To: design
From: engineering manager
Subject: kick-off, vibrating marker drawing robot

A science-toy brand that sells online wants a kit for children of eight and up: a small robot that shakes itself across the table and draws as it goes. It is a cheap product, at 100,000 a year. The brand pays for every return, and most returns are broken pieces, dry pens and kits that a child couldn't finish.

What it must do:
- Three toys in one: it draws in three colours at once, scrubs about on soft brushes, and walks without pens. The child changes it over by hand, with no extra parts.
- The child's settings must visibly change how it moves.
- The child builds it with one small cross-head screwdriver, without glue or solder, and can take it apart again.

Limits:
- Supply: one ordinary household cell, 1.5 V, with a running draw of 0.45 W and at least 4 hours of play per cell.
- Set up for any of the three uses, it stands within a 230 mm circle and is no taller than 180 mm.
- No more than 120 g with its cell.
- The carton is shallow. No packed piece may be thicker than 35 mm or longer than 160 mm.
- A fall from a table, 0.8 m, may shake pieces loose but mustn't break any.
- The pens must still write after a year in a warehouse.

Safety:
- No finger may reach fast-moving parts.
- The kit must pass ISO 8124 for its age group, and loose pen caps must meet ISO 11540.

Processes and suppliers are open. Please come back with a layout, the reasons for it, and a plain list of what is met and what still needs testing.

# The design

**What has to shake, and how hard**

The robot has no wheels, so the shaking must overcome the grip of its feet. At my mass estimate of 105 g it weighs 1.03 N, and a force well above that will break its feet loose on any table. A small 130-size brushed motor is the cheap choice. At 1.5 V it runs free at 5,900 rpm and stalls at 1.4 mN·m; with about 0.35 mN·m of drag it settles near 4,400 rpm, or 461 rad/s. An eccentric of 2.3 g with its centre 6.5 mm off the shaft then pulls with 0.0023 × 0.0065 × 461² = 3.2 N, three times the robot's weight. I mould it in acetal, 19.5 mm across and 6.3 mm thick. A steel slug would be smaller, but it would need its own way of holding the shaft; the moulding simply pushes on.

The draw of 0.45 W is 0.3 A. An AAA cell of about 1 Ah gives 3.3 hours, which is too short. An AA of about 2 Ah gives over 6, so it is an AA.

**A low body**

The 35 mm packing limit shapes the body. An AA standing up is 50.5 mm long, so it must lie down. A motor lying down would swing its weight through a circle 32.5 mm high, and a guard over that, with clearance, is already too tall. So the shaft stands upright and the weight turns flat over the plate. The plate is 85 mm across and 2 mm thick, with a tower 12.5 mm high for the motor's front end. The cell lies underneath. From the tower's top to the bay's lower edge is 27.5 mm.

The cell's axis is 20.5 mm to one side of the centre. I put a motor seat 15.5 mm to the other side, where motor and weight partly balance the cell, and a second seat in the middle. In the outer seat the 3.2 N also twists the robot about the plate's centre, by up to 3.2 × 15.5 = 50 N·mm, so moving the motor changes the dance.

A clear dome covers both seats. The weight sweeps 16.25 mm from its shaft, which leaves about 3 mm to the dome's wall and 3.7 mm to its roof. From below, the empty seat shows only a 6.3 mm hole, too small for a finger. The dome is clarified polypropylene copolymer; clear polystyrene is glossier but cracks when it falls.

**Pens that are also legs**

Separate legs beside the pens would mean more parts and two heights to set. Instead the three pens carry the robot. Three feet always touch the table, where a fourth would hang or rock. Nib down, they draw. Capped and turned over, each takes a brush on its tail. With the pens out, the arms bend down and the robot walks on their ends. With the arms 60° below level, the tips lie 43 mm under the plate's middle and the motor cover only 16.4 mm.

Each arm has a swivel bolt 37.5 mm from the centre, a tilt bolt 13 mm further out, the pen 14 mm beyond that, and an end paddle on a third bolt. I consider snap-in ball joints, which need no screws, but plastic under constant squeeze loses its grip and a child can't restore it. An M2.5 bolt can be tightened again. Nine equal bolts and nuts serve all three arms. Each nut sits in a hexagon pocket, so one screwdriver is enough for the arms.

A bolt at 50 N squeezes two friction faces of about 4 mm mean radius. With friction of 0.3 it holds 2 × 0.3 × 50 × 4 = 120 N·mm. As a static case I take the whole weight at the middle of one brush, 28 mm outside the tilt bolt and 88 mm below it, with floor friction of 0.5: 1.03 × 28 + 0.52 × 88 = 75 N·mm. The joint holds at rest; whether it creeps under shaking needs a test. When a fall bends the arm upward, the joint slips at 120 / 14 = 8.6 N at the pen. The lug's bolt hole is 27 mm inward of the pen, so the section there, about 8 mm³, carries some 230 N·mm: 29 MPa, against a yield of about 40 MPa for ABS. But a bolt tightened to 70 N makes it 41 MPa, before the notch at the hole is counted. So the lug must get thicker or the bolt's pull be limited; which of them has to be worked out before release. The friction faces are dished by about 0.1 mm, so they bear at their rims and spring a little under the bolt, which takes up wear.

Two identical halves form each pen holder. Four narrow ribs close to 7.8 mm on the 8 mm barrel. I estimate 12 N to slide the pen, plenty against a robot of 1 N.

The brushes are soft TPE, each with twelve bristles swept 30° toward the tail, so they slip more easily one way. A ribbed peg holds each in the pen's tail and lets it turn. With the feet pointing the same way the robot should travel; with them pointing round the circle it should spin.

**Keeping the ink wet**

Barrel and cap are polypropylene. An inner cup in the cap seals on the barrel's last step with one narrow bead, 0.12 mm tight, and that step is moulded without a seam. Air passes round the outside of the cup and out through the crown, which is meant to keep a swallowed cap from blocking the throat. The barrel's core is over 100 mm long and would bend under the melt, so its tip is held in the cavity and the plastic enters from two opposite sides.

**Moulds, metal and wires**

At 100,000 a year nearly everything is injection moulded: ABS for plate, motor cover and arms, acetal, PP, TPE and LDPE elsewhere. Most pieces pull straight from the mould. The arm support needs slides, because its two slots cross. Motor, switch, cell, eyelets, screws, nibs and ink reservoirs are bought, and so is the kit's screwdriver, which the model that follows leaves out. The cell contacts are stamped brass, one shape for both ends.

The spring has 0.5 mm wire, 5 mm mean diameter and three active coils, so about 1.65 N/mm. Squeezed from 8.5 to 4.0 mm it pushes with 7.4 N, against my estimate of 4 N of drag in the clips, and so slides the cell onto the plus contact.

The factory stakes the switch and eyelets and solders the three battery leads and the motor's two. The child joins red to red and black to black: each pair of bare ends goes into a brass eyelet, and a soft plastic cap traps them. All leads are 28 AWG and run below the plate.

**Building it**

The motor goes in from below, then its cover and two screws. The weight is pushed on from above while the screwdriver's blade, through the hole in the cover, backs the shaft. Then come the terminal caps, dome and cell, and after them supports, holders, arm ends, pens and feet. Everything the child fits comes off again; the pens aren't refillable.

**Where it stands against the brief**

- Three uses, changed by hand: met. How fast it travels and how strongly the settings change it: to be tested.
- No glue or solder, and comes apart again: met. One screwdriver: to be tested. With a blade too thick for the cover's 4 mm hole, the child would also need a thin pin while pressing on the weight. So the kit brings its own screwdriver, 100 mm long with a 3 mm blade. In the hole its tip can stray by (4 − 3) / 2 = 0.5 mm, and the shaft's radius is 1 mm, so it backs the shaft instead of the pin; whether it meets the shaft squarely has to be tested. So has whether a child of eight can finish the kit.
- 1.5 V: met, with one AA cell. 0.45 W: not shown. My estimate, 0.3 × 1.5 = 0.45 W, sits right on the limit, so the running current must be measured; above 0.3 A, the weight must be made lighter. 4 hours: over 6 by estimate, to be tested.
- 230 mm circle: met. With the pens splayed 9.5° the brush noses reach about 102 mm from the centre, so 205 mm.
- 180 mm height: met, 16.7 mm of brush plus a 142.5 mm capped pen, 159 mm.
- 120 g: met by estimate, 105 g.
- Packing: met, 27.5 mm thick and 142.5 mm long.
- Fall of 0.8 m: not shown, as the lug may break; to be tested once that is settled. The clips let the cell go at 6 to 10 N, so it may jump out; stiffer clips would stop the spring from sliding it.
- Pens after a year: to be tested.
- Fingers: met. The only ways in under the dome are the 6.3 mm hole and the windows over the cell clips, 3.2 mm wide; the test finger of ISO 8124 for this age is 8.6 mm thick. ISO 8124 and ISO 11540: to be tested.
- Cheap: not costed. Thirteen moulds are the main outlay.

Besides the lug, one weak spot can't stay. The switch is rated at 0.5 A, while the motor takes 0.9 A for a moment at the start and for as long as it is stalled; there is no fuse. A fresh cell at 1.6 V drives 0.96 A, so with a tenth more for my estimate the switch must be rated for at least 1.1 A, and how hot a stalled motor gets without a fuse has to be tested. So the switch is a miss. Which part carries 1.1 A, and what recess, pegs and guard it needs, has to be worked out; the model that follows doesn't have it, and can't be released until it does.

The others stay open too. A cap needs about 35 N to pull off but the pen slides at 12 N, so the child must hold the barrel; the instructions must say so, and if children can't manage it, the cap's pips must grip less. The cover's crush ribs lose some grip each time the motor changes seats; if they don't last, springy ribs must replace them. The motor's plain bushes carry the whole 3.2 N, and their life needs a test; if it is short, the weight must pull less.

design.py (build123d, millimetres) builds the pieces and their assembly, and ends with product, the parts list, where each made piece names the folder of its shop programs. Its other words: bodies: what moves as one, the first standing still; joins: how the copies of a body hold; joints: a tree, each at 0 in the pose drawn; flexible: thin and springy; springs: their two ends; cables: drawn only; order: each copy with the way it comes from, and how far; show: about six seconds of the product at work; set: formed after fitting; yearly: how many are made in a year; spec: the ratings, loads, sizes and flows of such a product; drives: what moves each axis; tools: tool points with their payload. Part 1 of 2:

FILE: design.py
"""Three-in-one vibrating drawing robot, standing on its bristle feet."""
import math

from build123d import *


DRAFT = 1  # degrees, on moulded walls
FINE_DRAFT = 0.55  # on ribs, bores and pen parts
WALL = 1.2
EDGE = 0.4  # rounded edges and lead-ins
RING_W = 1.2  # snap rings, beads and their grooves
CRUSH_ANGLE = 70  # the point of a crush rib

# Motor: FA-130RA, with both tags on one flat of its end cap
MOTOR_D = 20.1
MOTOR_FLATS = 15.1
MOTOR_L = 25
MOTOR_END_CAP = 5
MOTOR_BOSS_D, MOTOR_BOSS_H = 6.1, 1.6
MOTOR_REAR_D, MOTOR_REAR_H = 10, 2.3
MOTOR_BLOCK_W, MOTOR_BLOCK_OUT = 9, 1  # brush block
MOTOR_TAG_X, MOTOR_TAG_Y, MOTOR_TAG_DOWN = 3.5, 9.2, 22
SHAFT_D, SHAFT_L = 2, 9.4
MOTOR_PLAY = 0.15  # from the can to the walls
MOTOR_ROUND = 0.9  # the can's front edge
MOTOR_GRIP = 0.08  # four crush ribs at each end stand that far into the can
TOWER_RIBS, COVER_RIBS = (25, 3), (40, 1)  # their angle either side of x, and their draft
MOTOR_END_ROOM, MOTOR_SQUEEZE = 0.4, 0.4  # under the motor; the cover's screws crush the ribs' 45 degree toes that much, for about 30 N endwise

# Base plate; its middle plane is z = 0
PLATE_D, PLATE_T, PLATE_EDGE = 85, 2, 0.5
ARM_ANGLES = (210, 330, 90)  # green, red, blue
SWIVEL_R = 37.5
NOTCH_D, NOTCH_R, NOTCH_ANGLE, NOTCH_CORNER = 14.5, 42, 17.5, 1.5
LUG_T, LUG_PAD_R = 2.8, 4.4  # over the friction pads above and below
LUG_ROOT_R, LUG_ROOT_BACK = 9, 1.5  # the lower pad runs on inward and stiffens the neck
SEAT_PITCH = 15.5
MOTOR_SEATS = (0, -SEAT_PITCH)
MOTOR_Y = MOTOR_SEATS[1]
TOWER_TOP, TOWER_ROOF = 13.5, 1.3
TOWER_GROW = 1.6  # from the can to the tower's foot
MOTOR_FRONT = TOWER_TOP - TOWER_ROOF
MOTOR_REAR = MOTOR_FRONT - MOTOR_L
BOSS_D, PILOT_D, PILOT_FLOOR = 4.6, 1.75, 0.9  # for 2.2 mm tapping screws
COVER_SCREW_X, COVER_BOSS_END = 14.2, -7.3
DOME_SCREW_X, DOME_BOSS_END = 26, -6
SOCKET_X, SOCKET_Y, SOCKET_D, SOCKET_END, SOCKET_FLOOR = 19.3, 6.2, 8.2, -5, -0.5

# Cell bay, for an AA cell (IEC LR6: 13.7 to 14.5 across, 50.5 long at most)
CELL_D, CELL_L, CELL_MOST = 14.3, 50.3, 14.5
CELL_Y, CELL_Z = 20.5, -8.3
BAY_W, BAY_WALL = 14.6, 1.4
BAY_L = 55.5  # between the end walls
BAY_END, BAY_SIDE = -14, -5  # lower edges of the end walls and the side walls
CLIP_X, CLIP_W, CLIP_GAP, CLIP_WINDOW = 14.5, 7, 1.5, 3.2  # light clips, so that the spring slides the cell through them onto the plus contact
CLIP_ROOT, CLIP_WAIST, CLIP_T, CLIP_TIP_T = 7.8, 7.55, 1, 0.9  # clear of the thickest cell, so that only the hooks bear
CLIP_THROAT, CLIP_HOOK = 12.6, -2.3  # as moulded, and below the cell's axis: the thinnest cell still spreads the hooks
CLIP_LEAD, CLIP_FLARE = 1.8, 0.9  # length and spread of the lead-in
CRADLE_X = (-23, 0, 23)

# Contacts and spring
STRIP_T, STRIP_BEND = 0.3, 0.3
CONTACT_W, CONTACT_GAP, CONTACT_NOTCH = 7, BAY_WALL, 7.3
BARB_AT, BARB_L, BARB_H = 5.2, 1.1, 0.25  # on both edges of its long leg
GUIDE_GAP, GUIDE_OUT, GUIDE_END = 7.1, 0.9, -10  # ribs that the barbs bite into
CONTACT_SEAT = -12.6  # floor of the notch that it straddles
CONTACT_LEG, CONTACT_TAG_AT = 8, 3.2  # heights of its long leg and of its solder tag
CONTACT_TAG, CONTACT_TAG_W, CONTACT_EYE = 4.5, 3, 1.2  # the tag stands out from the wall, clear for the iron
CONTACT_SHOULDER, CONTACT_CORNER = 2, 0.5
PIP_D, PIP_H = 2.6, 0.6
SPRING_D, SPRING_WIRE, SPRING_COILS, SPRING_FREE = 5.5, 0.5, 3, 8.5
CELL_TIP = BAY_L / 2 - STRIP_T - PIP_H
SPRING_L = BAY_L - CELL_L - 2 * STRIP_T - PIP_H

# Slide switch with two ears (SS12F15), and its guard under the plate
SWITCH_X, SWITCH_Y = 32, 10.5
SWITCH_L, SWITCH_W, SWITCH_H = 10.7, 5.7, 5
SWITCH_EARS, SWITCH_EAR_T, SWITCH_HOLES, SWITCH_HOLE_D = 19.5, 0.5, 15, 2.2
SWITCH_PIN_PITCH, SWITCH_PIN_L = 3, 4
SWITCH_TRAVEL, KNOB_W, KNOB_H = 3, 3.2, 4.5
SWITCH_SEAT, SWITCH_PLAY = 0.2, 0.2
PEG_D, PEG_HEAD_D, PEG_HEAD_H = 2, 3.6, 1
GUARD_IN, GUARD_OUT, GUARD_FRONT, GUARD_BACK, GUARD_END = 24.5, 36.5, -0.5, 21.5, -12
GUARD_NOTCH = (13.5, 7, -8.5)  # middle, width, floor
LEAD_SLOT = (6.5, 2, -4.5)

# Lead terminals
EYELET_D, EYELET_BORE, EYELET_L, EYELET_RIM, EYELET_T = 4, 3.4, 3, 6, 0.3  # DIN 7340 B
COLLAR_IN, COLLAR_OUT, COLLAR_H, COLLAR_LAP = 6.2, 8, 0.7, 0.5  # staked over its rim all round
LEAD_D, LEAD_PINCH = 1.1, 0.1  # 28 AWG; its ends are twisted and tinned, 0.4 across
TERMINAL_CAP_D, TERMINAL_CAP_H = 8, 1.6
TERMINAL_ROOM, TERMINAL_WALL = 0.2, 0.8  # round the hollow pin, half as wide as the bare ends: about 12 N in and out with both
TERMINAL_RIBS, TERMINAL_PRESS, TERMINAL_LEAD = 3, 0.3, 1.5  # on the diameter, at the eyelet's mouth

# Motor cover
COVER_RIM = -3
COVER_ROOM = MOTOR_REAR - MOTOR_END_ROOM
COVER_FLOOR = COVER_ROOM - WALL
COVER_BAY_W, COVER_BAY_Y = 17, 11.5  # squared side over the tags
COVER_EAR_D, COVER_WEB = 7, 1.5
COVER_HUB_D, COVER_HUB_H, COVER_BLEND = 12.6, 2, 1
COVER_SLOT_W = 1.3  # at the rim; it narrows to hold the lead
TAPPING_D, TAPPING_L, TAPPING_HEAD_D, TAPPING_HEAD_H = 2.2, 8, 4.2, 1.8
TAPPING_HOLE = 2.4

# Weight
WEIGHT_D, WEIGHT_T, WEIGHT_OFFSET = 19.5, 6.3, 6.5
WEIGHT_BORE, WEIGHT_GRIP = 2.3, 0.1  # three pointed ribs close that much under the shaft: about 20 N on and off
WEIGHT_CORE_D, WEIGHT_CORE_R, WEIGHT_CORE_ANGLES, WEIGHT_ROOF = 3.4, 5.8, (-130, -65, 0, 65, 130), 2.5

# Dome
DOME_R, DOME_H, DOME_DRAFT, DOME_ROUND = 21.7, 25.5, 3, 5
DOME_FLANGE, DOME_EAR_D = 3.3, 6

# Arms
ARM_W = 11.4
SUPPORT_L, HOLDER_L, PEN_AT, END_L = 13, 25.5, 14, 18
LEAF_T = 1.5  # holder half
LIP_T = 1.3  # lips and cheeks of the support
HUB_D, HUB_H = 8.9, 5.2  # bosses round the bolts; height from the middle plane
POCKET_AF, POCKET_FLOOR = 5.15, 2.8  # for an ISO 4032 M2.5 nut
BOLT_HOLE = 2.7
FORK_PLAY, FORK_LEAD = 0.04, 0.4  # each fork is that much wider than its tongue until its bolt is tight, and is chamfered
FORK_LAND = 2.5  # the cheeks are flat so far above and below the tilt bolt, and drafted beyond
STOP_PLAY, STOP_W, END_STOP_L = 0.05, 0.9, 5  # lugs and arm ends are pushed in to a stop, with the bolt holes in line
DISH_D, DISH_H = 7, 0.1  # friction faces bear at their rims only, so that the hubs spring under the bolts
BOW_R, BOW_BORE = 5.6, 4.35
GRIP, GRIP_W, GRIP_ANGLES, GRIP_RAMP = 0.2, 0.9, (60, 120), 1.2  # ribs inside the bow close that much under the pen, which slides at about 12 N
GUSSET_T, GUSSET_Z, GUSSET_RUN = 1.3, 2.3, 1.6
END_T, END_HUB_D, END_HUB_LEAD = 1.8, 9, 0.3
BOLT_D, BOLT_PITCH, BOLT_L, BOLT_HEAD_D, BOLT_HEAD_H = 2.5, 0.45, 8, 4.5, 1.7
NUT_AF, NUT_H = 5, 2

# Pens; z runs from the tail to the nib
PEN_D, PEN_L, CAPPED_L = 8, 120, 142.5
PEN_BORE = 6.5  # at the tail
SEAT_L = 2.6  # straight length of a push fit
PLUG_HEAD_D, PLUG_HEAD_H = 7.6, 1
PLUG_L, PLUG_HOLE_D, PLUG_HOLE_L, PLUG_RING_AT = 7, 3.2, 5.5, 2.6
PLUG_PRESS, PLUG_RING_H = 0.08, 0.14  # pressed in for good
TAIL_LEAD = 0.3
PEN_STRAIGHT = 88
NOSE = ((102.5, 7.5), (107, 6.4), (107, 4.8), (111.5, 4.6), (111.5, 3.9), (116.5, 3.7))  # z, diameter
CAP_RING_D = 7.75  # the ring on the barrel that the cap clicks over
NIB_D, NIB_L = 2, 24
NIB_BORE, NIB_SEAT_L, NIB_GRIP = 2.3, 7, 0.08  # three pointed ribs close that much under the nib, and air passes between them
RESERVOIR_D, RESERVOIR_L = 4.5, 94  # slim, for the bore's draft
CAP_L = 58.5
CAP_BORE = 8.15  # at the mouth; clear of the barrel and its ring all along
CAP_PIPS, CAP_PIP_W, CAP_PIP_GRIP = 3, 1, 0.1  # they close that much under the ring: with the bead, about 35 N on and off
CUP_D, CUP_BORE, CUP_TOP, CUP_ROOF = 5.2, 3.9, 38.2, 0.8  # round the nib
CUP_BEAD_AT, CUP_BEAD_GRIP = 0.7, 0.12  # one narrow bead seals on the barrel's last step
CAP_VENT_D, CAP_WEB = 6.7, 0.8  # air passes round the cup and out at the crown (ISO 11540)
CAP_LIP_D, CAP_LIP_L = 9.8, 1.5
CAP_BAND_AF, CAP_BAND_D, CAP_BAND_TO = 10.4, 10.8, 10
CAP_CORE_D, CAP_RIB_D, CAP_RIB_W = 9.5, 10.2, 1.5
CAP_RIBS = [side + 22.5 * k for side in (33.75, 213.75) for k in range(6)]  # two groups, with plain panels between
BLUE_RIBS = range(0, 360, 30)
CAP_CROWN_D, CAP_CROWN_L, BLUE_CROWN_L = 8.3, 4.5, 1

# Bristle foot; x runs to its nose, z = 0 touches the pen
FOOT_PLAN = ((25.5, 0), (25, 2.2), (21.5, 6.2), (-15, 6.2), (-13.6, 3), (-15, 1.2), (-15, 0))
FOOT_RIDGE, FOOT_SHOULDER, FOOT_SOLE = -2.4, -3.5, -6.9
FOOT_RIDGE_W = 4
FOOT_MOUND = ((-3.6, 3.5, 33, 11.4), (-1.5, 1.2, 15.5, 8.4), (0, 0, 6.8, 6.7))  # height, middle, length, width
FOOT_BUMP_X, FOOT_BUMP_D, FOOT_BUMP_OUT = 15, 2.8, 0.5
FOOT_KNOB_X, FOOT_KNOB_Y, FOOT_KNOB_D = 21, 4.4, 2.2
FOOT_GROOVES, FOOT_GROOVE_Y, FOOT_GROOVE = (-11, -9, -7, 10, 12, 14), 3.2, (1, 2.8, 15)  # width, length, slant
FOOT_ROUND = 0.6
FOOT_EYE, FOOT_RELIEF = (18.5, 23, 2.6), -3  # the nose's hollow: point, base, half width; floor of it and the grooves
FOOT_POCKETS, FOOT_POCKET_L, FOOT_POCKET_W, FOOT_POCKET_TOP = (-8.6, -0.3, 8, 16.3), 7, 5.6, -4.4
FOOT_PEG_L, FOOT_PEG_D, FOOT_PEG_LEAD = 4.5, 2.6, 1.5
FOOT_RIB_W, FOOT_RIB_PRESS = 0.8, 0.3  # four ribs grip the plug's hole; between them air leaves and the ribs bulge
BRISTLES, BRISTLE_PITCH, BRISTLE_FIRST, BRISTLE_Y = 6, 4, 12.3, 5
BRISTLE_ROOT_D, BRISTLE_D, BRISTLE_R, BRISTLE_SWEEP = 1.9, 1.6, 18, 30

PLATE_HEIGHT = 87.6
LEAN = (0.5, 1.5)
SWIVEL = (2, 2, -4)
TILT = (8, 9.5, 3.5)
END_UP = (36, 33, -25)
FOOT_TURN = (0, 0, -2)
WEIGHT_TURN = 0
CAP_TURN = (95, 100, 0)
SWIVEL_RANGES = ([-83, 79], [-83, 79], [-77, 85])
PEN_IN = (-4.9, -7.4, -6.6)
END_RANGES = ([-131.5, 55.5], [-128.5, 58.5], [-70.5, 116.5])
TILT_END = 113  # either side of level, with the pen out; bent down, the robot walks on its arm ends
PEN_OUT, CAP_OFF, FOOT_OFF = 200, 38, 6  # pulled right out, and the pen taken clear of the robot
ALL_ROUND = [-180, 180]

UP = (Align.CENTER, Align.CENTER, Align.MIN)
DOWN = (Align.CENTER, Align.CENTER, Align.MAX)
CORNER = (Align.MIN, Align.MIN)
TOP, UNDER = PLATE_T / 2, -PLATE_T / 2
CUP_MOUTH = NOSE[-2][0] + CAP_L - CAPPED_L  # the cup stops on the barrel's last shoulder
COLLAR_TOP = SOCKET_END - EYELET_T - COLLAR_H
TERMINAL_PIN_L = SOCKET_FLOOR - COLLAR_TOP + LEAD_D - LEAD_PINCH
CLIP_PLACES = [(x, side) for x in (-CLIP_X, CLIP_X) for side in (-1, 1)]
DOME_SCREWS = [(side * DOME_SCREW_X, -SEAT_PITCH / 2) for side in (-1, 1)]
SOCKETS = [(side * SOCKET_X, SOCKET_Y) for side in (-1, 1)]
PEGS = [(SWITCH_X, SWITCH_Y + side * SWITCH_HOLES / 2) for side in (-1, 1)]


def polar(radius, angle):
    return radius * math.cos(math.radians(angle)), radius * math.sin(math.radians(angle))


def lean(length, angle=DRAFT):
    """How far a drafted wall leans over that length."""
    return abs(length) * math.tan(math.radians(angle))


def can_outline(grow, stretch=0):
    """The motor's section, grown all round and stretched along y."""
    with BuildSketch(mode=Mode.PRIVATE) as outline:
        if stretch:
            SlotCenterToCenter(stretch, MOTOR_D + 2 * grow, rotation=90)
        else:
            Circle(MOTOR_D / 2 + grow)
        Rectangle(2 * MOTOR_D, MOTOR_FLATS + stretch + 2 * grow, mode=Mode.INTERSECT)
    return outline.sketch


def point_outline(apex, back):
    """A crush rib's section: it points to the origin from x = back, and ends at x = apex."""
    half = lean(back - apex, CRUSH_ANGLE / 2)
    with BuildSketch(mode=Mode.PRIVATE) as outline:
        Polygon((apex, 0), (back, -half), (back, half), align=None)
    return outline.sketch


def motor_ribs(start, back, length, angle, draft, toe=0):
    """Four crush ribs round the motor, from z = 0 over length. They grip most where the can starts, and then lean away; a toe takes its end."""
    with BuildPart(mode=Mode.PRIVATE) as rib:
        for z in sorted({0, toe, length}):
            with BuildSketch(Plane.XY.offset(z)):
                add(point_outline(MOTOR_D / 2 - MOTOR_GRIP + lean(z, draft) - lean(start, draft) - max(toe - abs(z), 0), back))
        loft(ruled=True)
    return [Rot(0, 0, side + way * angle) * rib.part for side in (0, 180) for way in (-1, 1)]


def ribbed_bore(d, closed):
    """A bore with three pointed ribs, which close to that diameter."""
    with BuildSketch(mode=Mode.PRIVATE) as outline:
        Circle(d / 2)
        with PolarLocations(0, 3):
            add(point_outline(closed / 2, d / 2), mode=Mode.SUBTRACT)
    return outline.sketch


def fork_outline():
    """A fork's leaf: round about its own bolt, narrowing to the height of the other bolt's boss."""
    run = SUPPORT_L - HUB_D / 2 - 0.5
    slant = math.degrees(math.atan2(HUB_H, run) + math.acos(ARM_W / 2 / math.hypot(run, HUB_H)))
    x, y = polar(ARM_W / 2, slant)
    with BuildSketch(mode=Mode.PRIVATE) as outline:
        with BuildLine():
            Polyline((x, -y), (run, -HUB_H), (SUPPORT_L, -HUB_H), (SUPPORT_L, HUB_H), (run, HUB_H), (x, y))
            ThreePointArc((x, y), (-ARM_W / 2, 0), (x, -y))
        make_face()
    return outline.sketch


def clip_face():
    """A cell clip seen from the cell: it narrows toward its tip."""
    root, tip = UNDER - CELL_Z, -BAY_W / 2
    narrow = CLIP_W / 2 - lean(root - tip)
    with BuildSketch(mode=Mode.PRIVATE) as outline:
        Polygon((-narrow, tip), (narrow, tip), (CLIP_W / 2, root), (-CLIP_W / 2, root), align=None)
    return outline.sketch


def cell_clip():
    """As moulded, about the cell's axis, which lies along y: its hook presses the cell up into the cradles, and ends in a lead-in."""
    root, hook, tip = UNDER - CELL_Z, CLIP_THROAT / 2, CLIP_HOOK - CLIP_LEAD
    with BuildPart(mode=Mode.PRIVATE) as clip:
        with BuildSketch(Plane.XZ):
            Polygon((CLIP_ROOT, root), (CLIP_WAIST, 0), (hook, CLIP_HOOK), (hook + CLIP_FLARE, tip), (hook + CLIP_FLARE + 0.6, tip), (CLIP_WAIST + CLIP_TIP_T, 0),
                    (CLIP_ROOT + CLIP_T, root - 2 * EDGE), (CLIP_ROOT + CLIP_T + EDGE, root), align=None)
        extrude(amount=CLIP_W, both=True)
        extrude(Plane.YZ * clip_face(), BAY_W, mode=Mode.INTERSECT)
    return clip.part


def ring(radius, z, height):
    """The section of a snap ring, or of its groove, on a wall of that radius."""
    return [(radius, z - RING_W / 2), (radius + height, z - RING_W / 8), (radius + height, z + RING_W / 8), (radius, z + RING_W / 2)]


def cored_hole(d, seat, depth):
    """A hole up from z = 0: a lead-in, a straight seat if it has one, then draft."""
    straight = [(d / 2, EDGE), (d / 2, EDGE + seat)] if seat else [(d / 2, EDGE)]
    with BuildPart(mode=Mode.PRIVATE) as hole:
        with BuildSketch(Plane.XZ):
            Polygon((0, 0), (d / 2 + 0.3, 0), *straight, (d / 2 - lean(depth - seat, 3 * DRAFT if seat else FINE_DRAFT), depth), (0, depth), align=None)
        revolve(axis=Axis.Z)
    return hole.part


def make_base_plate(staked=True):
    end_walls = [side * (BAY_L + BAY_WALL) / 2 for side in (-1, 1)]
    with BuildPart() as plate:
        # disc with three lugs
        with BuildSketch(Plane.XY.offset(UNDER)) as disc:
            Circle(PLATE_D / 2)
            with Locations([polar(NOTCH_R, arm + side * NOTCH_ANGLE) for arm in ARM_ANGLES for side in (-1, 1)]):
                Circle(NOTCH_D / 2, mode=Mode.SUBTRACT)
            fillet([v for v in disc.vertices() if math.hypot(v.X, v.Y) > PLATE_D / 2 - 0.01 and abs(v.Y) > 0.01], NOTCH_CORNER)
        extrude(amount=PLATE_T)
        fillet(plate.edges().filter_by(Plane.XY), PLATE_EDGE)
        flat = Pos(0, 0, -TOP) * plate.faces().sort_by(Axis.Z)[-1]
        lugs = [polar(SWIVEL_R, arm) for arm in ARM_ANGLES]
        with Locations(lugs):
            Cylinder(LUG_PAD_R, LUG_T)
        with BuildSketch():
            with PolarLocations(SWIVEL_R - LUG_ROOT_BACK, 3, ARM_ANGLES[0]):
                Rectangle(LUG_ROOT_R, 2 * LUG_ROOT_R, align=(Align.MAX, Align.CENTER))
            with Locations(lugs):
                Circle(LUG_ROOT_R, mode=Mode.INTERSECT)
            add(flat, mode=Mode.INTERSECT)
        extrude(amount=-LUG_T / 2)
        with Locations(lugs):
            Hole(BOLT_HOLE / 2)
            with Locations((0, 0, LUG_T / 2), (0, 0, -LUG_T / 2)):
                Cylinder(DISH_D / 2, 2 * DISH_H, mode=Mode.SUBTRACT)

        # tower with two motor seats
        with BuildSketch(Plane(origin=(0, -SEAT_PITCH / 2, TOP))):
            add(can_outline(TOWER_GROW, SEAT_PITCH))
        extrude(amount=TOWER_TOP - TOP, taper=DRAFT)
        fillet(plate.faces().sort_by(Axis.Z)[-1].edges(), EDGE)
        with BuildSketch(Plane(origin=(0, -SEAT_PITCH / 2, TOP))):  # eased root
            add(can_outline(TOWER_GROW + EDGE, SEAT_PITCH))
        extrude(amount=2 * EDGE, taper=45)
        with BuildSketch(Plane(origin=(0, -SEAT_PITCH / 2, UNDER))):
            add(can_outline(MOTOR_PLAY + lean(MOTOR_FRONT - UNDER), SEAT_PITCH))
        extrude(amount=MOTOR_FRONT - UNDER, taper=DRAFT, mode=Mode.SUBTRACT)
        with Locations([(0, y, TOWER_TOP) for y in MOTOR_SEATS]):
            Hole(MOTOR_BOSS_D / 2 + 0.1, 2 * WALL)
            with Locations((0, 0, -TOWER_ROOF)):  # lead-in
                Cone(MOTOR_BOSS_D / 2 + EDGE, MOTOR_BOSS_D / 2, EDGE, align=UP, mode=Mode.SUBTRACT)
        with BuildPart(mode=Mode.PRIVATE) as ribs:  # they centre the can's front in either seat
            with Locations([(0, y, MOTOR_FRONT) for y in MOTOR_SEATS]):
                add(motor_ribs(MOTOR_ROUND, MOTOR_D / 2 + 2, UNDER - MOTOR_FRONT, *TOWER_RIBS))
            extrude(Pos(0, -SEAT_PITCH / 2, UNDER) * can_outline(TOWER_GROW / 2, SEAT_PITCH), MOTOR_FRONT - UNDER, mode=Mode.INTERSECT)
        add(ribs.part)

        # screw bosses and terminal sockets
        cover_screws = [(side * COVER_SCREW_X, y) for y in MOTOR_SEATS for side in (-1, 1)]
        for places, d, end in ((cover_screws, BOSS_D, COVER_BOSS_END), (DOME_SCREWS, BOSS_D, DOME_BOSS_END), (SOCKETS, SOCKET_D, SOCKET_END)):
            with Locations([(x, y, end) for x, y in places]):
                Cone(d / 2 - lean(end - UNDER), d / 2, UNDER - end, align=UP)
            fillet(plate.edges(Select.LAST).filter_by(GeomType.CIRCLE).group_by(Axis.Z)[-1], EDGE)
        with Locations([(x, y, COVER_BOSS_END) for x, y in cover_screws]):
            add(cored_hole(PILOT_D, 0, TOP - PILOT_FLOOR - COVER_BOSS_END), mode=Mode.SUBTRACT)
        with Locations([Location((x, y, TOP), (180, 0, 0)) for x, y in DOME_SCREWS]):
            add(cored_hole(PILOT_D, 0, TOP - DOME_BOSS_END), mode=Mode.SUBTRACT)
        with Locations([(x, y, SOCKET_END) for x, y in SOCKETS]):
            add(cored_hole(EYELET_D + 0.1, SEAT_L, SOCKET_FLOOR - SOCKET_END), mode=Mode.SUBTRACT)
        lip = EYELET_RIM - 2 * COLLAR_LAP
        moulded_h = COLLAR_H * (COLLAR_OUT**2 - lip**2) / (COLLAR_OUT**2 - COLLAR_IN**2)
        for inner, top, height in ((COLLAR_IN, SOCKET_END, EYELET_T), (lip if staked else COLLAR_IN, SOCKET_END - EYELET_T, COLLAR_H if staked else moulded_h)):
            with BuildSketch(Plane.XY.offset(top)):  # a collar on each socket, staked over the eyelet's rim
                with Locations(SOCKETS):
                    Circle(COLLAR_OUT / 2)
                    Circle(inner / 2, mode=Mode.SUBTRACT)
            extrude(amount=-height)

        # cell bay: two end walls, low side walls, three cradles
        with BuildSketch(Plane(origin=(0, CELL_Y, UNDER))):
            with Locations([(x, 0) for x in end_walls]):
                Rectangle(BAY_WALL, BAY_W + 2 * BAY_WALL)
        extrude(amount=BAY_END - UNDER, taper=FINE_DRAFT)
        with BuildSketch(Plane(origin=(0, CELL_Y, UNDER))):  # guides for the contacts
            with GridLocations(BAY_L, GUIDE_GAP + WALL, 2, 2):
                Rectangle(2 * GUIDE_OUT, WALL)
        extrude(amount=GUIDE_END - UNDER, taper=FINE_DRAFT)
        near, far = CLIP_X - CLIP_W / 2 - CLIP_GAP, CLIP_X + CLIP_W / 2 + CLIP_GAP
        with BuildSketch(Plane(origin=(0, CELL_Y, UNDER))):
            for start, stop in ((end_walls[0], -far), (-near, near), (far, end_walls[1])):
                with Locations([((start + stop) / 2, side * (BAY_W + BAY_WALL) / 2) for side in (-1, 1)]):
                    Rectangle(stop - start, WALL)
        extrude(amount=BAY_SIDE - UNDER, taper=DRAFT)
        with BuildPart(mode=Mode.PRIVATE) as cradles:
            with Locations([(x, CELL_Y, UNDER) for x in CRADLE_X]):
                Box(WALL, BAY_W + WALL, 2.5, align=DOWN)
            with Locations((0, CELL_Y, CELL_Z - (CELL_MOST - CELL_D) / 2)):
                Cylinder(CELL_MOST / 2, CELL_L, rotation=(0, 90, 0), mode=Mode.SUBTRACT)
        add(cradles.part)

        # four clips, each under a window for the steel that forms its hook
        with Locations([(x, CELL_Y + side * (CLIP_ROOT - CLIP_WINDOW / 2), 0) for x, side in CLIP_PLACES]):
            Box(CLIP_W, CLIP_WINDOW, PLATE_T, mode=Mode.SUBTRACT)
        with Locations([Location((x, CELL_Y, CELL_Z), (0, 0, side * 90)) for x, side in CLIP_PLACES]):
            add(cell_clip())

        # guard round the switch, with notches for the leads and the contacts
        with BuildSketch(Plane.XY.offset(UNDER)):
            with Locations((GUARD_IN, GUARD_FRONT)):
                Rectangle(GUARD_OUT - GUARD_IN, BAY_WALL, align=CORNER)
                Rectangle(BAY_WALL, CELL_Y - BAY_W / 2 - GUARD_FRONT - 0.5, align=CORNER)
            with Locations((GUARD_OUT - BAY_WALL, GUARD_FRONT)):
                Rectangle(BAY_WALL, GUARD_BACK - GUARD_FRONT, align=CORNER)
        extrude(amount=GUARD_END - UNDER, taper=FINE_DRAFT)
        notches = [(GUARD_OUT - BAY_WALL / 2, *GUARD_NOTCH), (GUARD_IN + BAY_WALL / 2, *LEAD_SLOT), *[(x, CELL_Y, CONTACT_NOTCH, CONTACT_SEAT) for x in end_walls]]
        for x, y, width, floor in notches:
            with BuildSketch(Plane(origin=(x, y, BAY_END))):
                Rectangle(2 * BAY_WALL, width + 2 * lean(floor - BAY_END))
            extrude(amount=floor - BAY_END, taper=DRAFT, mode=Mode.SUBTRACT)

        # the switch's recess and its two pegs, staked over the ears
        with Locations((SWITCH_X, SWITCH_Y, SWITCH_SEAT)):
            Box(SWITCH_W + 2 * SWITCH_PLAY, SWITCH_EARS + 2 * SWITCH_PLAY, PLATE_T, align=UP, mode=Mode.SUBTRACT)
            Box(SWITCH_W + 2 * SWITCH_PLAY, SWITCH_L + 2 * SWITCH_PLAY, SWITCH_SEAT - UNDER, align=DOWN, mode=Mode.SUBTRACT)
        with Locations([(x, y, SWITCH_SEAT) for x, y in PEGS]):
            Cylinder(PEG_D / 2, SWITCH_EAR_T + (0 if staked else PEG_HEAD_H * (PEG_HEAD_D / PEG_D) ** 2), align=UP)
            if staked:
                with Locations((0, 0, SWITCH_EAR_T)):
                    Cylinder(PEG_HEAD_D / 2, PEG_HEAD_H, align=UP)
    return plate.part


def lead_slots():
    """The cut through both sides of the cover's squared end, down to the motor's tags."""
    floor = MOTOR_FRONT - MOTOR_TAG_DOWN - 1
    with BuildPart(mode=Mode.PRIVATE) as slots:
        with BuildSketch(Plane.YZ):
            with Locations((MOTOR_TAG_Y, COVER_RIM)):
                Trapezoid(COVER_SLOT_W, COVER_RIM - floor, 90 - DRAFT, rotation=180, align=(Align.CENTER, Align.MIN))
        extrude(amount=COVER_BAY_W / 2 + 1, both=True)
    return slots.part


def make_motor_cover():
    """About the motor's axis, at the plate's heights."""
    depth, rim = COVER_RIM - COVER_FLOOR, Plane.XY.offset(COVER_RIM)
    gap = MOTOR_PLAY + lean(COVER_RIM - COVER_ROOM, FINE_DRAFT)
    ears = [(side * COVER_SCREW_X, 0) for side in (-1, 1)]
    with BuildPart() as cover:
        with BuildSketch(rim) as outline:
            add(can_outline(gap + WALL))
            Rectangle(COVER_BAY_W, COVER_BAY_Y, align=(Align.CENTER, Align.MIN))
            SlotCenterToCenter(2 * COVER_SCREW_X, COVER_EAR_D)
            fillet([v for v in outline.vertices() if abs(v.X) < COVER_SCREW_X - 1], COVER_BLEND)
        extrude(amount=-depth, taper=FINE_DRAFT)
        fillet(cover.faces().sort_by(Axis.Z)[0].edges(), EDGE)
        with Locations((0, 0, COVER_FLOOR)):
            Cylinder(COVER_HUB_D / 2, COVER_HUB_H, align=DOWN)
        fillet(cover.faces().sort_by(Axis.Z)[0].edges(), 2 * EDGE)
        with BuildSketch(rim):  # room for the motor and its tags
            add(can_outline(gap))
            Rectangle(COVER_BAY_W - 2 * WALL, COVER_BAY_Y - WALL, align=(Align.CENTER, Align.MIN))
        extrude(amount=COVER_ROOM - COVER_RIM, taper=FINE_DRAFT, mode=Mode.SUBTRACT)
        with Locations((0, 0, COVER_ROOM)):
            Hole(MOTOR_REAR_D / 2 + MOTOR_PLAY, COVER_HUB_H + 0.1)
            Hole(SHAFT_D)
            add(motor_ribs(MOTOR_END_ROOM, MOTOR_D / 2 + WALL / 2, COVER_RIM - COVER_ROOM, *COVER_RIBS, toe=MOTOR_END_ROOM + MOTOR_SQUEEZE))
        add(lead_slots(), mode=Mode.SUBTRACT)
        with Locations([(x, y, COVER_BOSS_END) for x, y in ears]):
            Cone(BOSS_D / 2 + 0.05, BOSS_D / 2 + 0.1, COVER_RIM - COVER_BOSS_END, align=UP, mode=Mode.SUBTRACT)
            Hole(TAPPING_HOLE / 2)
            with Locations((0, 0, -COVER_WEB)):
                sunk = COVER_BOSS_END - COVER_WEB - COVER_FLOOR
                Cone(TAPPING_HEAD_D / 2 + 0.15 + lean(sunk, FINE_DRAFT), TAPPING_HEAD_D / 2 + 0.15, sunk, align=DOWN, mode=Mode.SUBTRACT)
    return cover.part


def make_weight():
    """About the motor's shaft."""
    with BuildPart() as weight:
        with Locations((WEIGHT_OFFSET, 0, 0)):
            Cone(WEIGHT_D / 2, WEIGHT_D / 2 - lean(WEIGHT_T), WEIGHT_T, align=UP)
            fillet(weight.edges().sort_by(Axis.Z)[-1], EDGE)
            with Locations((0, 0), *[polar(WEIGHT_CORE_R, angle) for angle in WEIGHT_CORE_ANGLES]):  # cored against sink
                Cone(WEIGHT_CORE_D / 2, WEIGHT_CORE_D / 2 - lean(WEIGHT_T - WEIGHT_ROOF), WEIGHT_T - WEIGHT_ROOF, align=UP, mode=Mode.SUBTRACT)
        with BuildSketch():  # for the 2 mm shaft
            add(ribbed_bore(WEIGHT_BORE, SHAFT_D - WEIGHT_GRIP))
        extrude(amount=WEIGHT_T, mode=Mode.SUBTRACT)
        Cone(SHAFT_D / 2 + 0.3, SHAFT_D / 2 - 0.1, 1, align=UP, mode=Mode.SUBTRACT)
    return weight.part


def make_dome():
    with BuildPart() as dome:
        with BuildSketch():
            SlotCenterToCenter(SEAT_PITCH, 2 * DOME_R, rotation=90)
        extrude(amount=DOME_H, taper=DOME_DRAFT)
        fillet(dome.faces().sort_by(Axis.Z)[-1].edges(), DOME_ROUND)
        with BuildSketch():
            SlotCenterToCenter(SEAT_PITCH, 2 * (DOME_R + DOME_FLANGE), rotation=90)
            SlotCenterToCenter(2 * DOME_SCREW_X, DOME_EAR_D)
        extrude(amount=WALL, taper=DOME_DRAFT)
        with BuildPart(mode=Mode.SUBTRACT) as room:
            with BuildSketch():
                SlotCenterToCenter(SEAT_PITCH, 2 * (DOME_R - WALL), rotation=90)
            extrude(amount=DOME_H - WALL, taper=DOME_DRAFT)
            fillet(room.faces().sort_by(Axis.Z)[-1].edges(), DOME_ROUND - WALL)
        with GridLocations(2 * DOME_SCREW_X, 0, 2, 1):
            Hole(TAPPING_HOLE / 2)
    return dome.part


def make_arm_support():
    """Two crossed forks: the level one about z takes the plate's lug, the upright one the holder."""
    upright = Plane(origin=(SUPPORT_L, 0, 0), x_dir=(-1, 0, 0), z_dir=(0, 1, 0))
    forks = ((Plane.XY, LUG_T, 0), (upright, 2 * LEAF_T, lean(ARM_W - FORK_LAND)))
    bottom = SUPPORT_L - HUB_D / 2 - 0.1
    with BuildPart() as support:
        for plane, tongue, _ in forks:
            with BuildPart() as fork:
                with BuildSketch(plane.offset(tongue / 2 + LIP_T)):
                    add(fork_outline())
                extrude(amount=FORK_PLAY / 2 - LIP_T)
                inner, outer = (face.edges().filter_by(lambda e: plane.to_local_coords(e.center()).X < SUPPORT_L - 0.01) for face in fork.faces().filter_by(plane).sort_by(Axis(plane.origin, plane.z_dir)))
                fillet(outer, EDGE)
                chamfer(inner, FORK_LEAD)
                mirror(about=plane)
                with Locations(plane * Pos(bottom, 0, 0)):
                    Box(SUPPORT_L - bottom, 2 * HUB_H, tongue + 2 * FORK_LEAD, align=(Align.MIN, Align.CENTER, Align.CENTER))
            with BuildPart() as hub:
                with Locations(plane):
                    Cylinder(HUB_D / 2, 2 * HUB_H, rotation=(0, 0, 180))
                fillet(hub.edges().filter_by(GeomType.CIRCLE), EDGE)
        for plane, tongue, flare in forks:
            half = (tongue + FORK_PLAY) / 2
            with BuildSketch(Plane(plane.from_local_coords((bottom, 0, 0)), x_dir=plane.y_dir, z_dir=plane.x_dir)):
                side = [(-ARM_W, -half - flare), (-FORK_LAND, -half), (FORK_LAND, -half), (ARM_W, -half - flare)]
                Polygon(*side, *[(-u, -v) for u, v in side], align=None)
            extrude(amount=-2 * SUPPORT_L, mode=Mode.SUBTRACT)
            with Locations(plane):
                Hole(BOLT_HOLE / 2)
            for side in (-1, 1):
                with BuildSketch(plane.offset(side * POCKET_FLOOR)):
                    RegularPolygon(POCKET_AF / 2, 6, major_radius=False)
                extrude(amount=side * HUB_H, mode=Mode.SUBTRACT)
        near = TOP + 0.1
        with BuildSketch(Plane.XZ):  # two webs between the cheeks stop the lug's pads, and leave the holder its whole swing
            with Locations([(LUG_PAD_R + STOP_PLAY + STOP_W / 2, side * (near + LUG_T / 2 + LIP_T) / 2) for side in (-1, 1)]):
                Rectangle(STOP_W, LUG_T / 2 + LIP_T - near)
        extrude(amount=LEAF_T + FORK_PLAY, both=True)
    return support.part


def make_holder_half():
    """x runs from the tilt bolt to the end bolt, z along the pen; the two halves meet on y = 0."""
    side_view = Plane(origin=(0, 0, 0), x_dir=(1, 0, 0), z_dir=(0, 1, 0))
    with BuildPart() as half:
        with BuildSketch():
            with Locations((PEN_AT, 0)):
                Circle(BOW_R)
            with Locations((PEN_AT, LEAF_T)):
                Rectangle(HOLDER_L, LEAF_T, align=CORNER)
                Rectangle(HOLDER_L, HOLDER_L, align=(Align.MIN, Align.MAX), mode=Mode.SUBTRACT)
            with Locations((PEN_AT, 0)):
                Rectangle(HOLDER_L, LEAF_T, align=(Align.MAX, Align.MIN))
                Rectangle(HOLDER_L, HOLDER_L, align=(Align.MAX, Align.MAX), mode=Mode.SUBTRACT)
                Circle(BOW_BORE, mode=Mode.SUBTRACT)
        extrude(amount=ARM_W, both=True)
        with BuildSketch(side_view):
            with Locations((HOLDER_L / 2, 0)):
                SlotCenterToCenter(HOLDER_L, ARM_W)
        extrude(amount=ARM_W, taper=DRAFT, mode=Mode.INTERSECT)
        back = [f for f in half.faces() if f.normal_at().Y > 0.3 and f.center().Y > LEAF_T - 0.01]
        fillet([e for e in ShapeList(e for f in back for e in f.edges()).filter_by(Axis.Z) if sum(e in f.edges() for f in back) == 2], EDGE)
        back = [f for f in half.faces() if f.normal_at().Y > 0.3 and f.center().Y > LEAF_T - 0.01]
        fillet([e for f in back for e in f.edges() if sum(e in other.edges() for other in back) == 1], EDGE * 0.75)
        for way, face in ((-1, LEAF_T), (1, 2 * LEAF_T)):  # round-backed gussets
            foot, head = (math.sqrt(BOW_R**2 - y**2) for y in (face, face + GUSSET_RUN))
            for z in (-GUSSET_Z, GUSSET_Z):
                for x, y, width in ((foot + EDGE, face - 0.1, GUSSET_T), (head - 0.2, face + GUSSET_RUN, GUSSET_T * 0.6)):
                    with BuildSketch(Plane((PEN_AT + way * x, y, z), x_dir=(1, 0, 0), z_dir=(0, 1, 0))):
                        SlotCenterToCenter(width / 2, width)
                loft()
        with BuildPart(mode=Mode.PRIVATE) as ribs:  # ramped at both ends
            end, grip = ARM_W / 2 - EDGE / 2, (PEN_D - GRIP) / 2
            with BuildSketch(Plane.XZ):
                Polygon((BOW_BORE + 0.05, -end), (BOW_BORE + 0.05, end), (grip, end - GRIP_RAMP), (grip, GRIP_RAMP - end), align=None)
            revolve(axis=Axis.Z)
            with Locations([polar(PEN_D / 2, angle) for angle in GRIP_ANGLES]):
                Box(GRIP_W, 2 * GRIP_W, ARM_W, mode=Mode.INTERSECT)
        add(Pos(PEN_AT, 0, 0) * ribs.part)
        with BuildSketch(side_view.offset(LEAF_T)):  # the arm end's hub stops on this ledge
            with Locations((HOLDER_L, 0)):
                Circle(END_HUB_D / 2 + STOP_PLAY + STOP_W)
                Rectangle(ARM_W, END_STOP_L, align=(Align.MAX, Align.CENTER), mode=Mode.INTERSECT)
                Circle(END_HUB_D / 2 + STOP_PLAY, mode=Mode.SUBTRACT)
        extrude(amount=END_T / 2 + 0.1 - LEAF_T)
        with Locations(side_view.offset(LEAF_T)):
            Cylinder(DISH_D / 2, 2 * DISH_H, mode=Mode.SUBTRACT)
        with BuildSketch(side_view.offset(2 * LEAF_T)):
            with Locations((HOLDER_L, 0)):
                Circle(HUB_D / 2)
        extrude(amount=HUB_H - 2 * LEAF_T)
        fillet(half.edges().filter_by(GeomType.CIRCLE).filter_by(lambda e: abs(e.center().Y - HUB_H) < 0.01), EDGE)
        with BuildSketch(side_view.offset(POCKET_FLOOR)):
            with Locations((HOLDER_L, 0)):
                RegularPolygon(POCKET_AF / 2, 6, major_radius=False, rotation=90)
        extrude(amount=HUB_H, mode=Mode.SUBTRACT)
        with Locations(side_view, side_view * Pos(HOLDER_L, 0, 0)):
            Hole(BOLT_HOLE / 2)
    return half.part


def make_arm_end():
    with BuildPart() as paddle:
        with BuildSketch():
            with Locations((END_L / 2, 0)):
                SlotCenterToCenter(END_L, ARM_W)
        extrude(amount=END_T / 2, both=True)
        fillet(paddle.edges().filter_by(Plane.XY), EDGE)
        Cylinder(END_HUB_D / 2, 2 * LEAF_T - FORK_PLAY)  # friction hub
        faces = paddle.faces().sort_by(Axis.Z)
        chamfer(faces[0].edges() + faces[-1].edges(), END_HUB_LEAD)
        with Locations((0, 0, LEAF_T), (0, 0, -LEAF_T)):
            Cylinder(DISH_D / 2, 2 * DISH_H, mode=Mode.SUBTRACT)
        Hole(BOLT_HOLE / 2)
    return paddle.part


def make_barrel():
    shoulder, tip = PLUG_L + RESERVOIR_L, NOSE[-1][0]
    cap_ring = ring(NOSE[0][1] / 2, NOSE[0][0] - RING_W / 2, (CAP_RING_D - NOSE[0][1]) / 2)
    outside = [(PEN_D / 2 - TAIL_LEAD, PLUG_HEAD_H), (PEN_D / 2, PLUG_HEAD_H + 2 * TAIL_LEAD), (PEN_D / 2, PEN_STRAIGHT), *cap_ring, *[(d / 2, z) for z, d in NOSE[1:]]]
    inside = [(PEN_BORE / 2 + 0.15, PLUG_HEAD_H), (PEN_BORE / 2, PLUG_HEAD_H + EDGE), *ring(PEN_BORE / 2, PLUG_RING_AT, PLUG_RING_H), (PEN_BORE / 2, PLUG_HEAD_H + SEAT_L),
              (PEN_BORE / 2 - lean(shoulder - PLUG_HEAD_H - SEAT_L, FINE_DRAFT), shoulder), (RESERVOIR_D / 2 - EDGE, shoulder), (NIB_D / 2 + EDGE, NOSE[1][0] - 1),
              (NIB_BORE / 2, tip - NIB_SEAT_L), (0, tip - NIB_SEAT_L), (0, tip)]
    with BuildPart() as barrel:
        with BuildSketch(Plane.XZ):
            Polygon(*outside, *inside[::-1], align=None)
        revolve(axis=Axis.Z)
        with BuildSketch(Plane.XY.offset(tip)):  # the nib's seat and its lead-in
            add(ribbed_bore(NIB_BORE, NIB_D - NIB_GRIP))
        extrude(amount=-NIB_SEAT_L, mode=Mode.SUBTRACT)
        with Locations((0, 0, tip)):
            Cone(NIB_D / 2 - 0.1, NIB_BORE / 2 + 0.15, 2 * EDGE, align=DOWN, mode=Mode.SUBTRACT)
    return barrel.part


def make_tail_plug():
    stem, hole = (PEN_BORE + PLUG_PRESS) / 2, PLUG_HOLE_D / 2
    with BuildPart() as plug:
        with BuildSketch(Plane.XZ) as section:  # the stem clicks into the barrel, and the hole takes the foot's peg
            Polygon((hole + EDGE, 0), (PLUG_HEAD_D / 2, 0), (PLUG_HEAD_D / 2, PLUG_HEAD_H), (stem + PLUG_RING_H, PLUG_HEAD_H), (stem, PLUG_HEAD_H + EDGE), *ring(stem, PLUG_RING_AT, PLUG_RING_H - PLUG_PRESS / 4),
                    (stem, PLUG_HEAD_H + SEAT_L), (stem - EDGE, PLUG_L), (0, PLUG_L), (0, PLUG_HOLE_L), (hole - 0.1, PLUG_HOLE_L), (hole, SEAT_L + EDGE), (hole, EDGE), align=None)
            fillet(section.vertices().group_by(Axis.Y)[0].sort_by(Axis.X)[-1], EDGE)
        revolve(axis=Axis.Z)
    return plug.part


def make_nib():
    with BuildPart() as nib:
        Cylinder(NIB_D / 2, NIB_L, align=DOWN)
        chamfer(nib.edges().sort_by(Axis.Z)[0], 0.5)
        fillet(nib.edges().sort_by(Axis.Z)[-1], 0.9)
    return nib.part


def make_reservoir():
    with BuildPart() as reservoir:
        Cylinder(RESERVOIR_D / 2, RESERVOIR_L, align=UP)
        with Locations((0, 0, PEN_L - NIB_L - PLUG_L)):
            Cylinder(NIB_D / 2, NIB_L, align=UP, mode=Mode.SUBTRACT)
    return reservoir.part

def make_cap(crown=CAP_CROWN_L, ribs=CAP_RIBS):
    """z runs from the mouth to the crown."""
    fluted, mouth = CAP_L - crown - CAP_BAND_TO, CAPPED_L - CAP_L
    (start, wide), (end, narrow) = NOSE[-2:]
    seal = (wide + (narrow - wide) * CUP_BEAD_AT / (end - start) - CUP_BEAD_GRIP) / 2
    pips = NOSE[0][0] - mouth - RING_W + EDGE / 2  # against the back of the barrel's ring
    with BuildPart() as cap:
        Cone(CAP_LIP_D / 2 - 0.05, CAP_LIP_D / 2, CAP_LIP_L, align=UP)
        with BuildSketch(Plane.XY.offset(CAP_LIP_L)):
            RegularPolygon(CAP_BAND_AF / 2, 8, major_radius=False)
            Circle(CAP_BAND_D / 2, mode=Mode.INTERSECT)
        extrude(amount=CAP_BAND_TO - CAP_LIP_L, taper=FINE_DRAFT)
        with BuildSketch(Plane.XY.offset(CAP_BAND_TO)):
            Circle(CAP_CORE_D / 2)
            with Locations([polar((CAP_RIB_D - CAP_RIB_W) / 2, angle) for angle in ribs]):
                Circle(CAP_RIB_W / 2)
        extrude(amount=fluted, taper=FINE_DRAFT)
        with Locations((0, 0, CAP_L)):
            Cone(CAP_CROWN_D / 2, CAP_CROWN_D / 2 - lean(crown, FINE_DRAFT), crown, align=DOWN)
        with BuildSketch(Plane.XZ):  # bore, and the cup with its bead
            Polygon((0, 0), (CAP_BORE / 2 + 0.3, 0), (CAP_BORE / 2, EDGE), (CAP_BORE / 2 - lean(CUP_TOP - EDGE, FINE_DRAFT), CUP_TOP),
                    (CUP_D / 2 + lean(CUP_TOP - CUP_MOUTH, FINE_DRAFT), CUP_TOP), (CUP_D / 2, CUP_MOUTH), (CUP_BORE / 2 + 0.15, CUP_MOUTH),
                    *ring(CUP_BORE / 2, CUP_MOUTH + CUP_BEAD_AT, seal - CUP_BORE / 2),
                    (CUP_BORE / 2 - lean(CUP_TOP - CUP_MOUTH, FINE_DRAFT), CUP_TOP - CUP_ROOF), (0, CUP_TOP - CUP_ROOF), align=None)
        revolve(axis=Axis.Z, mode=Mode.SUBTRACT)
        with BuildSketch(*[Plane.XZ.rotated((0, 0, k * 360 / CAP_PIPS)) for k in range(CAP_PIPS)]):
            crest, wall = (CAP_RING_D - CAP_PIP_GRIP) / 2, CAP_BORE / 2
            Polygon((crest, pips), (wall, pips - RING_W), (wall, pips + RING_W), align=None)
        extrude(amount=CAP_PIP_W / 2, both=True)
        with BuildSketch(Plane.XY.offset(CAP_L)):  # hollow crown with the web that carries the cup
            Circle(CAP_VENT_D / 2)
            Rectangle(CAP_WEB, CAP_VENT_D, mode=Mode.SUBTRACT)
        extrude(amount=CUP_TOP - CAP_L, taper=FINE_DRAFT, mode=Mode.SUBTRACT)
    return cap.part


def make_blue_cap():
    return make_cap(BLUE_CROWN_L, BLUE_RIBS)


def bristle_tip():
    """The point midway between the centres of the hindmost two bristles' round ends."""
    across, down = polar(BRISTLE_R, BRISTLE_SWEEP)
    return BRISTLE_FIRST - (BRISTLES - 1) * BRISTLE_PITCH - BRISTLE_R + across, 0, FOOT_SOLE - down


def make_foot():
    half_w = FOOT_PLAN[2][1]
    with BuildPart(mode=Mode.PRIVATE) as bristle:
        for share in (0, 0.5, 1):  # it tapers along its arc
            place = Pos(-BRISTLE_R, 0, 0) * Rot(0, share * BRISTLE_SWEEP, 0) * Pos(BRISTLE_R, 0, 0)
            with BuildSketch(Plane(place)):
                Circle((BRISTLE_ROOT_D + share * (BRISTLE_D - BRISTLE_ROOT_D)) / 2)
        loft()
        with Locations(place):
            Sphere(BRISTLE_D / 2, arc_size2=0, align=DOWN)
    with BuildPart() as foot:
        with BuildSketch(Plane.XY.offset(FOOT_SOLE)) as plan:
            Polygon(*FOOT_PLAN[:-1], *[(x, -y) for x, y in FOOT_PLAN[-2:0:-1]], align=None)
            fillet([v for v in plan.vertices() if v.X > 0], 3 * FOOT_ROUND)
        extrude(amount=-FOOT_SOLE, taper=DRAFT)
        with BuildSketch(Plane.YZ):  # ridged back
            flank = [(FOOT_RIDGE_W / 2, FOOT_RIDGE), (half_w - EDGE, FOOT_SHOULDER), (half_w + 1, FOOT_SHOULDER), (half_w + 1, FOOT_SOLE)]
            Polygon(*flank[::-1], *[(-y, z) for y, z in flank], align=None)
        extrude(amount=2 * FOOT_PLAN[0][0], both=True, mode=Mode.INTERSECT)
        for z, x, length, width in FOOT_MOUND:  # the back sweeps up to the pen
            with BuildSketch(Plane(origin=(x, 0, z))):
                Ellipse(length / 2, width / 2)
        loft()
        with BuildPart() as peg:
            with BuildSketch():
                Circle(FOOT_PEG_D / 2)
                Rectangle(2 * PLUG_HOLE_D, FOOT_RIB_W)
                Rectangle(FOOT_RIB_W, 2 * PLUG_HOLE_D)
            extrude(amount=FOOT_PEG_L, taper=FINE_DRAFT)
            with BuildSketch(Plane.XZ):
                crest = (PLUG_HOLE_D + FOOT_RIB_PRESS) / 2
                Polygon((0, 0), (crest, 0), (crest, FOOT_PEG_L - FOOT_PEG_LEAD), (FOOT_PEG_D / 2 - 0.2, FOOT_PEG_L), (0, FOOT_PEG_L), align=None)
            revolve(axis=Axis.Z, mode=Mode.INTERSECT)
        for side in (-1, 1):
            with Locations((FOOT_BUMP_X, side * (half_w + FOOT_BUMP_OUT - FOOT_BUMP_D / 2), FOOT_SOLE)):
                Cone(FOOT_BUMP_D / 2, FOOT_BUMP_D / 2 - 0.15, FOOT_SHOULDER - FOOT_SOLE + 0.05, align=UP)
            with Locations((FOOT_KNOB_X, side * FOOT_KNOB_Y, FOOT_SOLE)):
                Sphere(FOOT_KNOB_D / 2, arc_size2=0, align=DOWN)
        with BuildSketch(Plane.XY.offset(FOOT_RELIEF)):
            Polygon((FOOT_EYE[0], 0), (FOOT_EYE[1], -FOOT_EYE[2]), (FOOT_EYE[1], FOOT_EYE[2]), align=None)
            for side in (-1, 1):
                with Locations([(x, side * FOOT_GROOVE_Y) for x in FOOT_GROOVES]):
                    SlotOverall(FOOT_GROOVE[1], FOOT_GROOVE[0], rotation=90 + side * FOOT_GROOVE[2])
        extrude(amount=-FOOT_RELIEF, mode=Mode.SUBTRACT)
        with BuildSketch(Plane.XY.offset(FOOT_SOLE)):  # hollow belly
            with Locations([(x, 0) for x in FOOT_POCKETS]):
                RectangleRounded(FOOT_POCKET_L, FOOT_POCKET_W, 0.8)
        extrude(amount=FOOT_POCKET_TOP - FOOT_SOLE, taper=DRAFT, mode=Mode.SUBTRACT)
        with Locations([(BRISTLE_FIRST - k * BRISTLE_PITCH, side * BRISTLE_Y, FOOT_SOLE) for k in range(BRISTLES) for side in (-1, 1)]):
            add(bristle.part)
    return foot.part


def make_terminal_cap():
    """Its pin stands on z = 0. The bare ends lie between the ribs, where the hollow pin springs them against the eyelet; the head holds the insulation."""
    mouth = SOCKET_FLOOR - SOCKET_END + EYELET_T

    def tapered(radius):
        """The flank of the pin or its ribs, from that radius at the eyelet's mouth."""
        return [(radius - lean(mouth - TERMINAL_LEAD), TERMINAL_LEAD), (radius + lean(TERMINAL_PIN_L - mouth), TERMINAL_PIN_L)]

    pin, crest, top = EYELET_BORE / 2 - TERMINAL_ROOM, (EYELET_BORE + TERMINAL_PRESS) / 2, TERMINAL_PIN_L + TERMINAL_CAP_H
    hollow = pin - TERMINAL_WALL
    with BuildPart(mode=Mode.PRIVATE) as rib:
        for radius, z in ((pin - EDGE / 2, 0.3), *tapered(crest)):
            with BuildSketch(Plane.XY.offset(z).rotated((0, 0, 180))):
                add(point_outline(-radius, -hollow - 0.3))
        loft(ruled=True)
    with BuildPart() as cap:
        with BuildSketch(Plane.XZ) as section:
            Polygon((hollow - 0.05, 0), (pin - 0.3, 0), *tapered(pin), (TERMINAL_CAP_D / 2, TERMINAL_PIN_L), (TERMINAL_CAP_D / 2, top), (hollow + 0.05, top), align=None)
            fillet(section.vertices().group_by(Axis.Y)[-1].sort_by(Axis.X)[-1], EDGE)
        revolve(axis=Axis.Z)
        with PolarLocations(0, TERMINAL_RIBS):
            add(rib.part)
    return cap.part


def barb():
    """On the edge of a contact's long leg: its ramp goes in first."""
    return [(CONTACT_W / 2, BARB_AT), (CONTACT_W / 2 + BARB_H, BARB_AT + 0.1), (CONTACT_W / 2, BARB_AT + BARB_L)]


def make_contact():
    """A saddle over the bay's end wall, whose edge lies on z = 0; the pip faces -x, the solder tag +x."""
    outer = CONTACT_GAP / 2 + STRIP_T
    pip = Plane(origin=(-outer, 0, CELL_Z - CONTACT_SEAT), z_dir=(-1, 0, 0))
    with BuildPart(mode=Mode.PRIVATE) as legs:
        with BuildSketch(Plane.YZ):
            RectangleRounded(CONTACT_W, 2 * CONTACT_LEG, CONTACT_CORNER)
            Polygon(*barb(), *[(-y, z) for y, z in barb()[::-1]], align=None)
        extrude(amount=-outer)
        with BuildSketch(Plane.YZ) as short:
            Rectangle(CONTACT_W, 2 * CONTACT_SHOULDER)
            Rectangle(CONTACT_TAG_W, 2 * (CONTACT_TAG_AT - STRIP_BEND))
            fillet([v for v in short.vertices() if abs(v.Y) < CONTACT_SHOULDER + 0.01], CONTACT_CORNER)
        extrude(amount=outer)
    with BuildPart() as contact:
        with BuildSketch(Plane.XZ):
            with Locations((0, CONTACT_LEG)):
                RectangleRounded(2 * outer, 2 * (CONTACT_LEG + STRIP_T), STRIP_BEND + STRIP_T)
                RectangleRounded(CONTACT_GAP, 2 * CONTACT_LEG, STRIP_BEND, mode=Mode.SUBTRACT)
        extrude(amount=CONTACT_W, both=True)
        add(legs.part, mode=Mode.INTERSECT)
        bend = Plane((outer + STRIP_BEND, 0, CONTACT_TAG_AT - STRIP_BEND))
        with BuildSketch(bend):  # the tag bends away from the wall
            with Locations((-STRIP_BEND - STRIP_T / 2, 0)):
                Rectangle(STRIP_T, CONTACT_TAG_W)
        revolve(axis=Axis(bend.origin, bend.y_dir), revolution_arc=90)
        with BuildSketch(bend.offset(STRIP_BEND)) as tag:
            Rectangle(CONTACT_TAG - STRIP_BEND, CONTACT_TAG_W, align=(Align.MIN, Align.CENTER))
            fillet(tag.vertices().group_by(Axis.X)[-1], CONTACT_CORNER)
            with Locations((CONTACT_TAG - STRIP_BEND - CONTACT_TAG_W / 2, 0)):
                Circle(CONTACT_EYE / 2, mode=Mode.SUBTRACT)
        extrude(amount=STRIP_T)
        with Locations(pip):
            Cone(PIP_D / 2 + PIP_H, PIP_D / 2, PIP_H, align=UP)
        with Locations(pip.offset(-STRIP_T)):
            Cone(PIP_D / 2 + PIP_H, PIP_D / 2, PIP_H, align=UP, mode=Mode.SUBTRACT)
    return contact.part


def make_cell_spring():
    with BuildPart() as spring:
        Cylinder(SPRING_D / 2, SPRING_L, align=UP)
        Hole(SPRING_D / 2 - SPRING_WIRE)
    return spring.part


def make_motor():
    with BuildPart() as motor:
        extrude(can_outline(0), MOTOR_END_CAP - MOTOR_L)
        fillet(motor.faces().sort_by(Axis.Z)[-1].edges(), MOTOR_ROUND)
        with BuildSketch(Plane.XY.offset(-MOTOR_L)):
            add(can_outline(0))
            Rectangle(MOTOR_BLOCK_W, MOTOR_FLATS / 2 + MOTOR_BLOCK_OUT, align=(Align.CENTER, Align.MIN))
        extrude(amount=MOTOR_END_CAP)
        Cylinder(MOTOR_BOSS_D / 2, MOTOR_BOSS_H, align=UP)
        Cylinder(SHAFT_D / 2 + 0.02, 2 * MOTOR_BOSS_H + 2, mode=Mode.SUBTRACT)
        with Locations((0, 0, -MOTOR_L)):
            Cylinder(MOTOR_REAR_D / 2, MOTOR_REAR_H, align=DOWN)
        with Locations([(side * MOTOR_TAG_X, MOTOR_TAG_Y - 0.4, -MOTOR_TAG_DOWN) for side in (-1, 1)]):
            Box(0.3, 2, 2)
    return motor.part


def make_motor_shaft():
    with BuildPart() as shaft:
        with Locations((0, 0, SHAFT_L)):
            Cylinder(SHAFT_D / 2, SHAFT_L + MOTOR_BOSS_H + 0.9, align=DOWN)
        chamfer(shaft.edges().group_by(Axis.Z)[-1], 0.2)
    return shaft.part


def make_switch():
    with BuildPart() as body:
        Box(SWITCH_W, SWITCH_EARS, SWITCH_EAR_T, align=UP)
        with GridLocations(0, SWITCH_HOLES, 1, 2):
            Hole(SWITCH_HOLE_D / 2)
        Box(SWITCH_W, SWITCH_L, SWITCH_H, align=DOWN)
        Box(KNOB_W + 0.2, KNOB_W + SWITCH_TRAVEL, 3, mode=Mode.SUBTRACT)
        with Locations([(0, k * SWITCH_PIN_PITCH, -SWITCH_H) for k in (-1, 0, 1)]):
            Box(1.5, 0.4, SWITCH_PIN_L, align=DOWN)
    return body.part


def make_switch_knob():
    with BuildPart() as knob:
        with Locations((0, 0, KNOB_H)):
            Box(KNOB_W, KNOB_W, KNOB_H + 1.45, align=DOWN)
            with GridLocations(KNOB_W / 4, 0, 3, 1):
                Box(0.4, KNOB_W, 0.4, rotation=(0, 45, 0), mode=Mode.SUBTRACT)
            with GridLocations(0, KNOB_W / 4, 1, 3):
                Box(KNOB_W, 0.4, 0.4, rotation=(45, 0, 0), mode=Mode.SUBTRACT)
    return knob.part


def make_cell():
    with BuildPart() as cell:
        Cylinder(CELL_D / 2, CELL_L - 1.2, align=UP)
        fillet(cell.edges().filter_by(GeomType.CIRCLE), 0.5)
        Cylinder(2.55, CELL_L, align=UP)
    return cell.part


def make_eyelet():
    with BuildPart() as eyelet:
        Cylinder(EYELET_RIM / 2, EYELET_T, align=UP)
        Cylinder(EYELET_D / 2, EYELET_L, align=DOWN)
        Hole(EYELET_BORE / 2)
    return eyelet.part


def pan_screw(d, length, head_d, head_h, point):
    with BuildPart() as screw:
        Cylinder(head_d / 2, head_h, align=UP)
        fillet(screw.edges().sort_by(Axis.Z)[-1], head_h * 0.55)
        Cylinder(d / 2, length - point[0], align=DOWN)
        with Locations((0, 0, -length)):
            Cone(point[1] / 2, d / 2, point[0], align=UP)
        with BuildSketch(Plane.XZ, Plane.YZ):  # cross recess
            Polygon((-0.4, 0.3), (0.4, 0.3), (head_d * 0.3, head_h), (-head_d * 0.3, head_h), align=None)
        extrude(amount=0.3, both=True, mode=Mode.SUBTRACT)
    return screw.part


def make_bolt():
    return pan_screw(BOLT_D, BOLT_L, BOLT_HEAD_D, BOLT_HEAD_H, (0.3, 1.9))


def make_tapping_screw():
    return pan_screw(TAPPING_D, TAPPING_L, TAPPING_HEAD_D, TAPPING_HEAD_H, (1.8, 0.4))
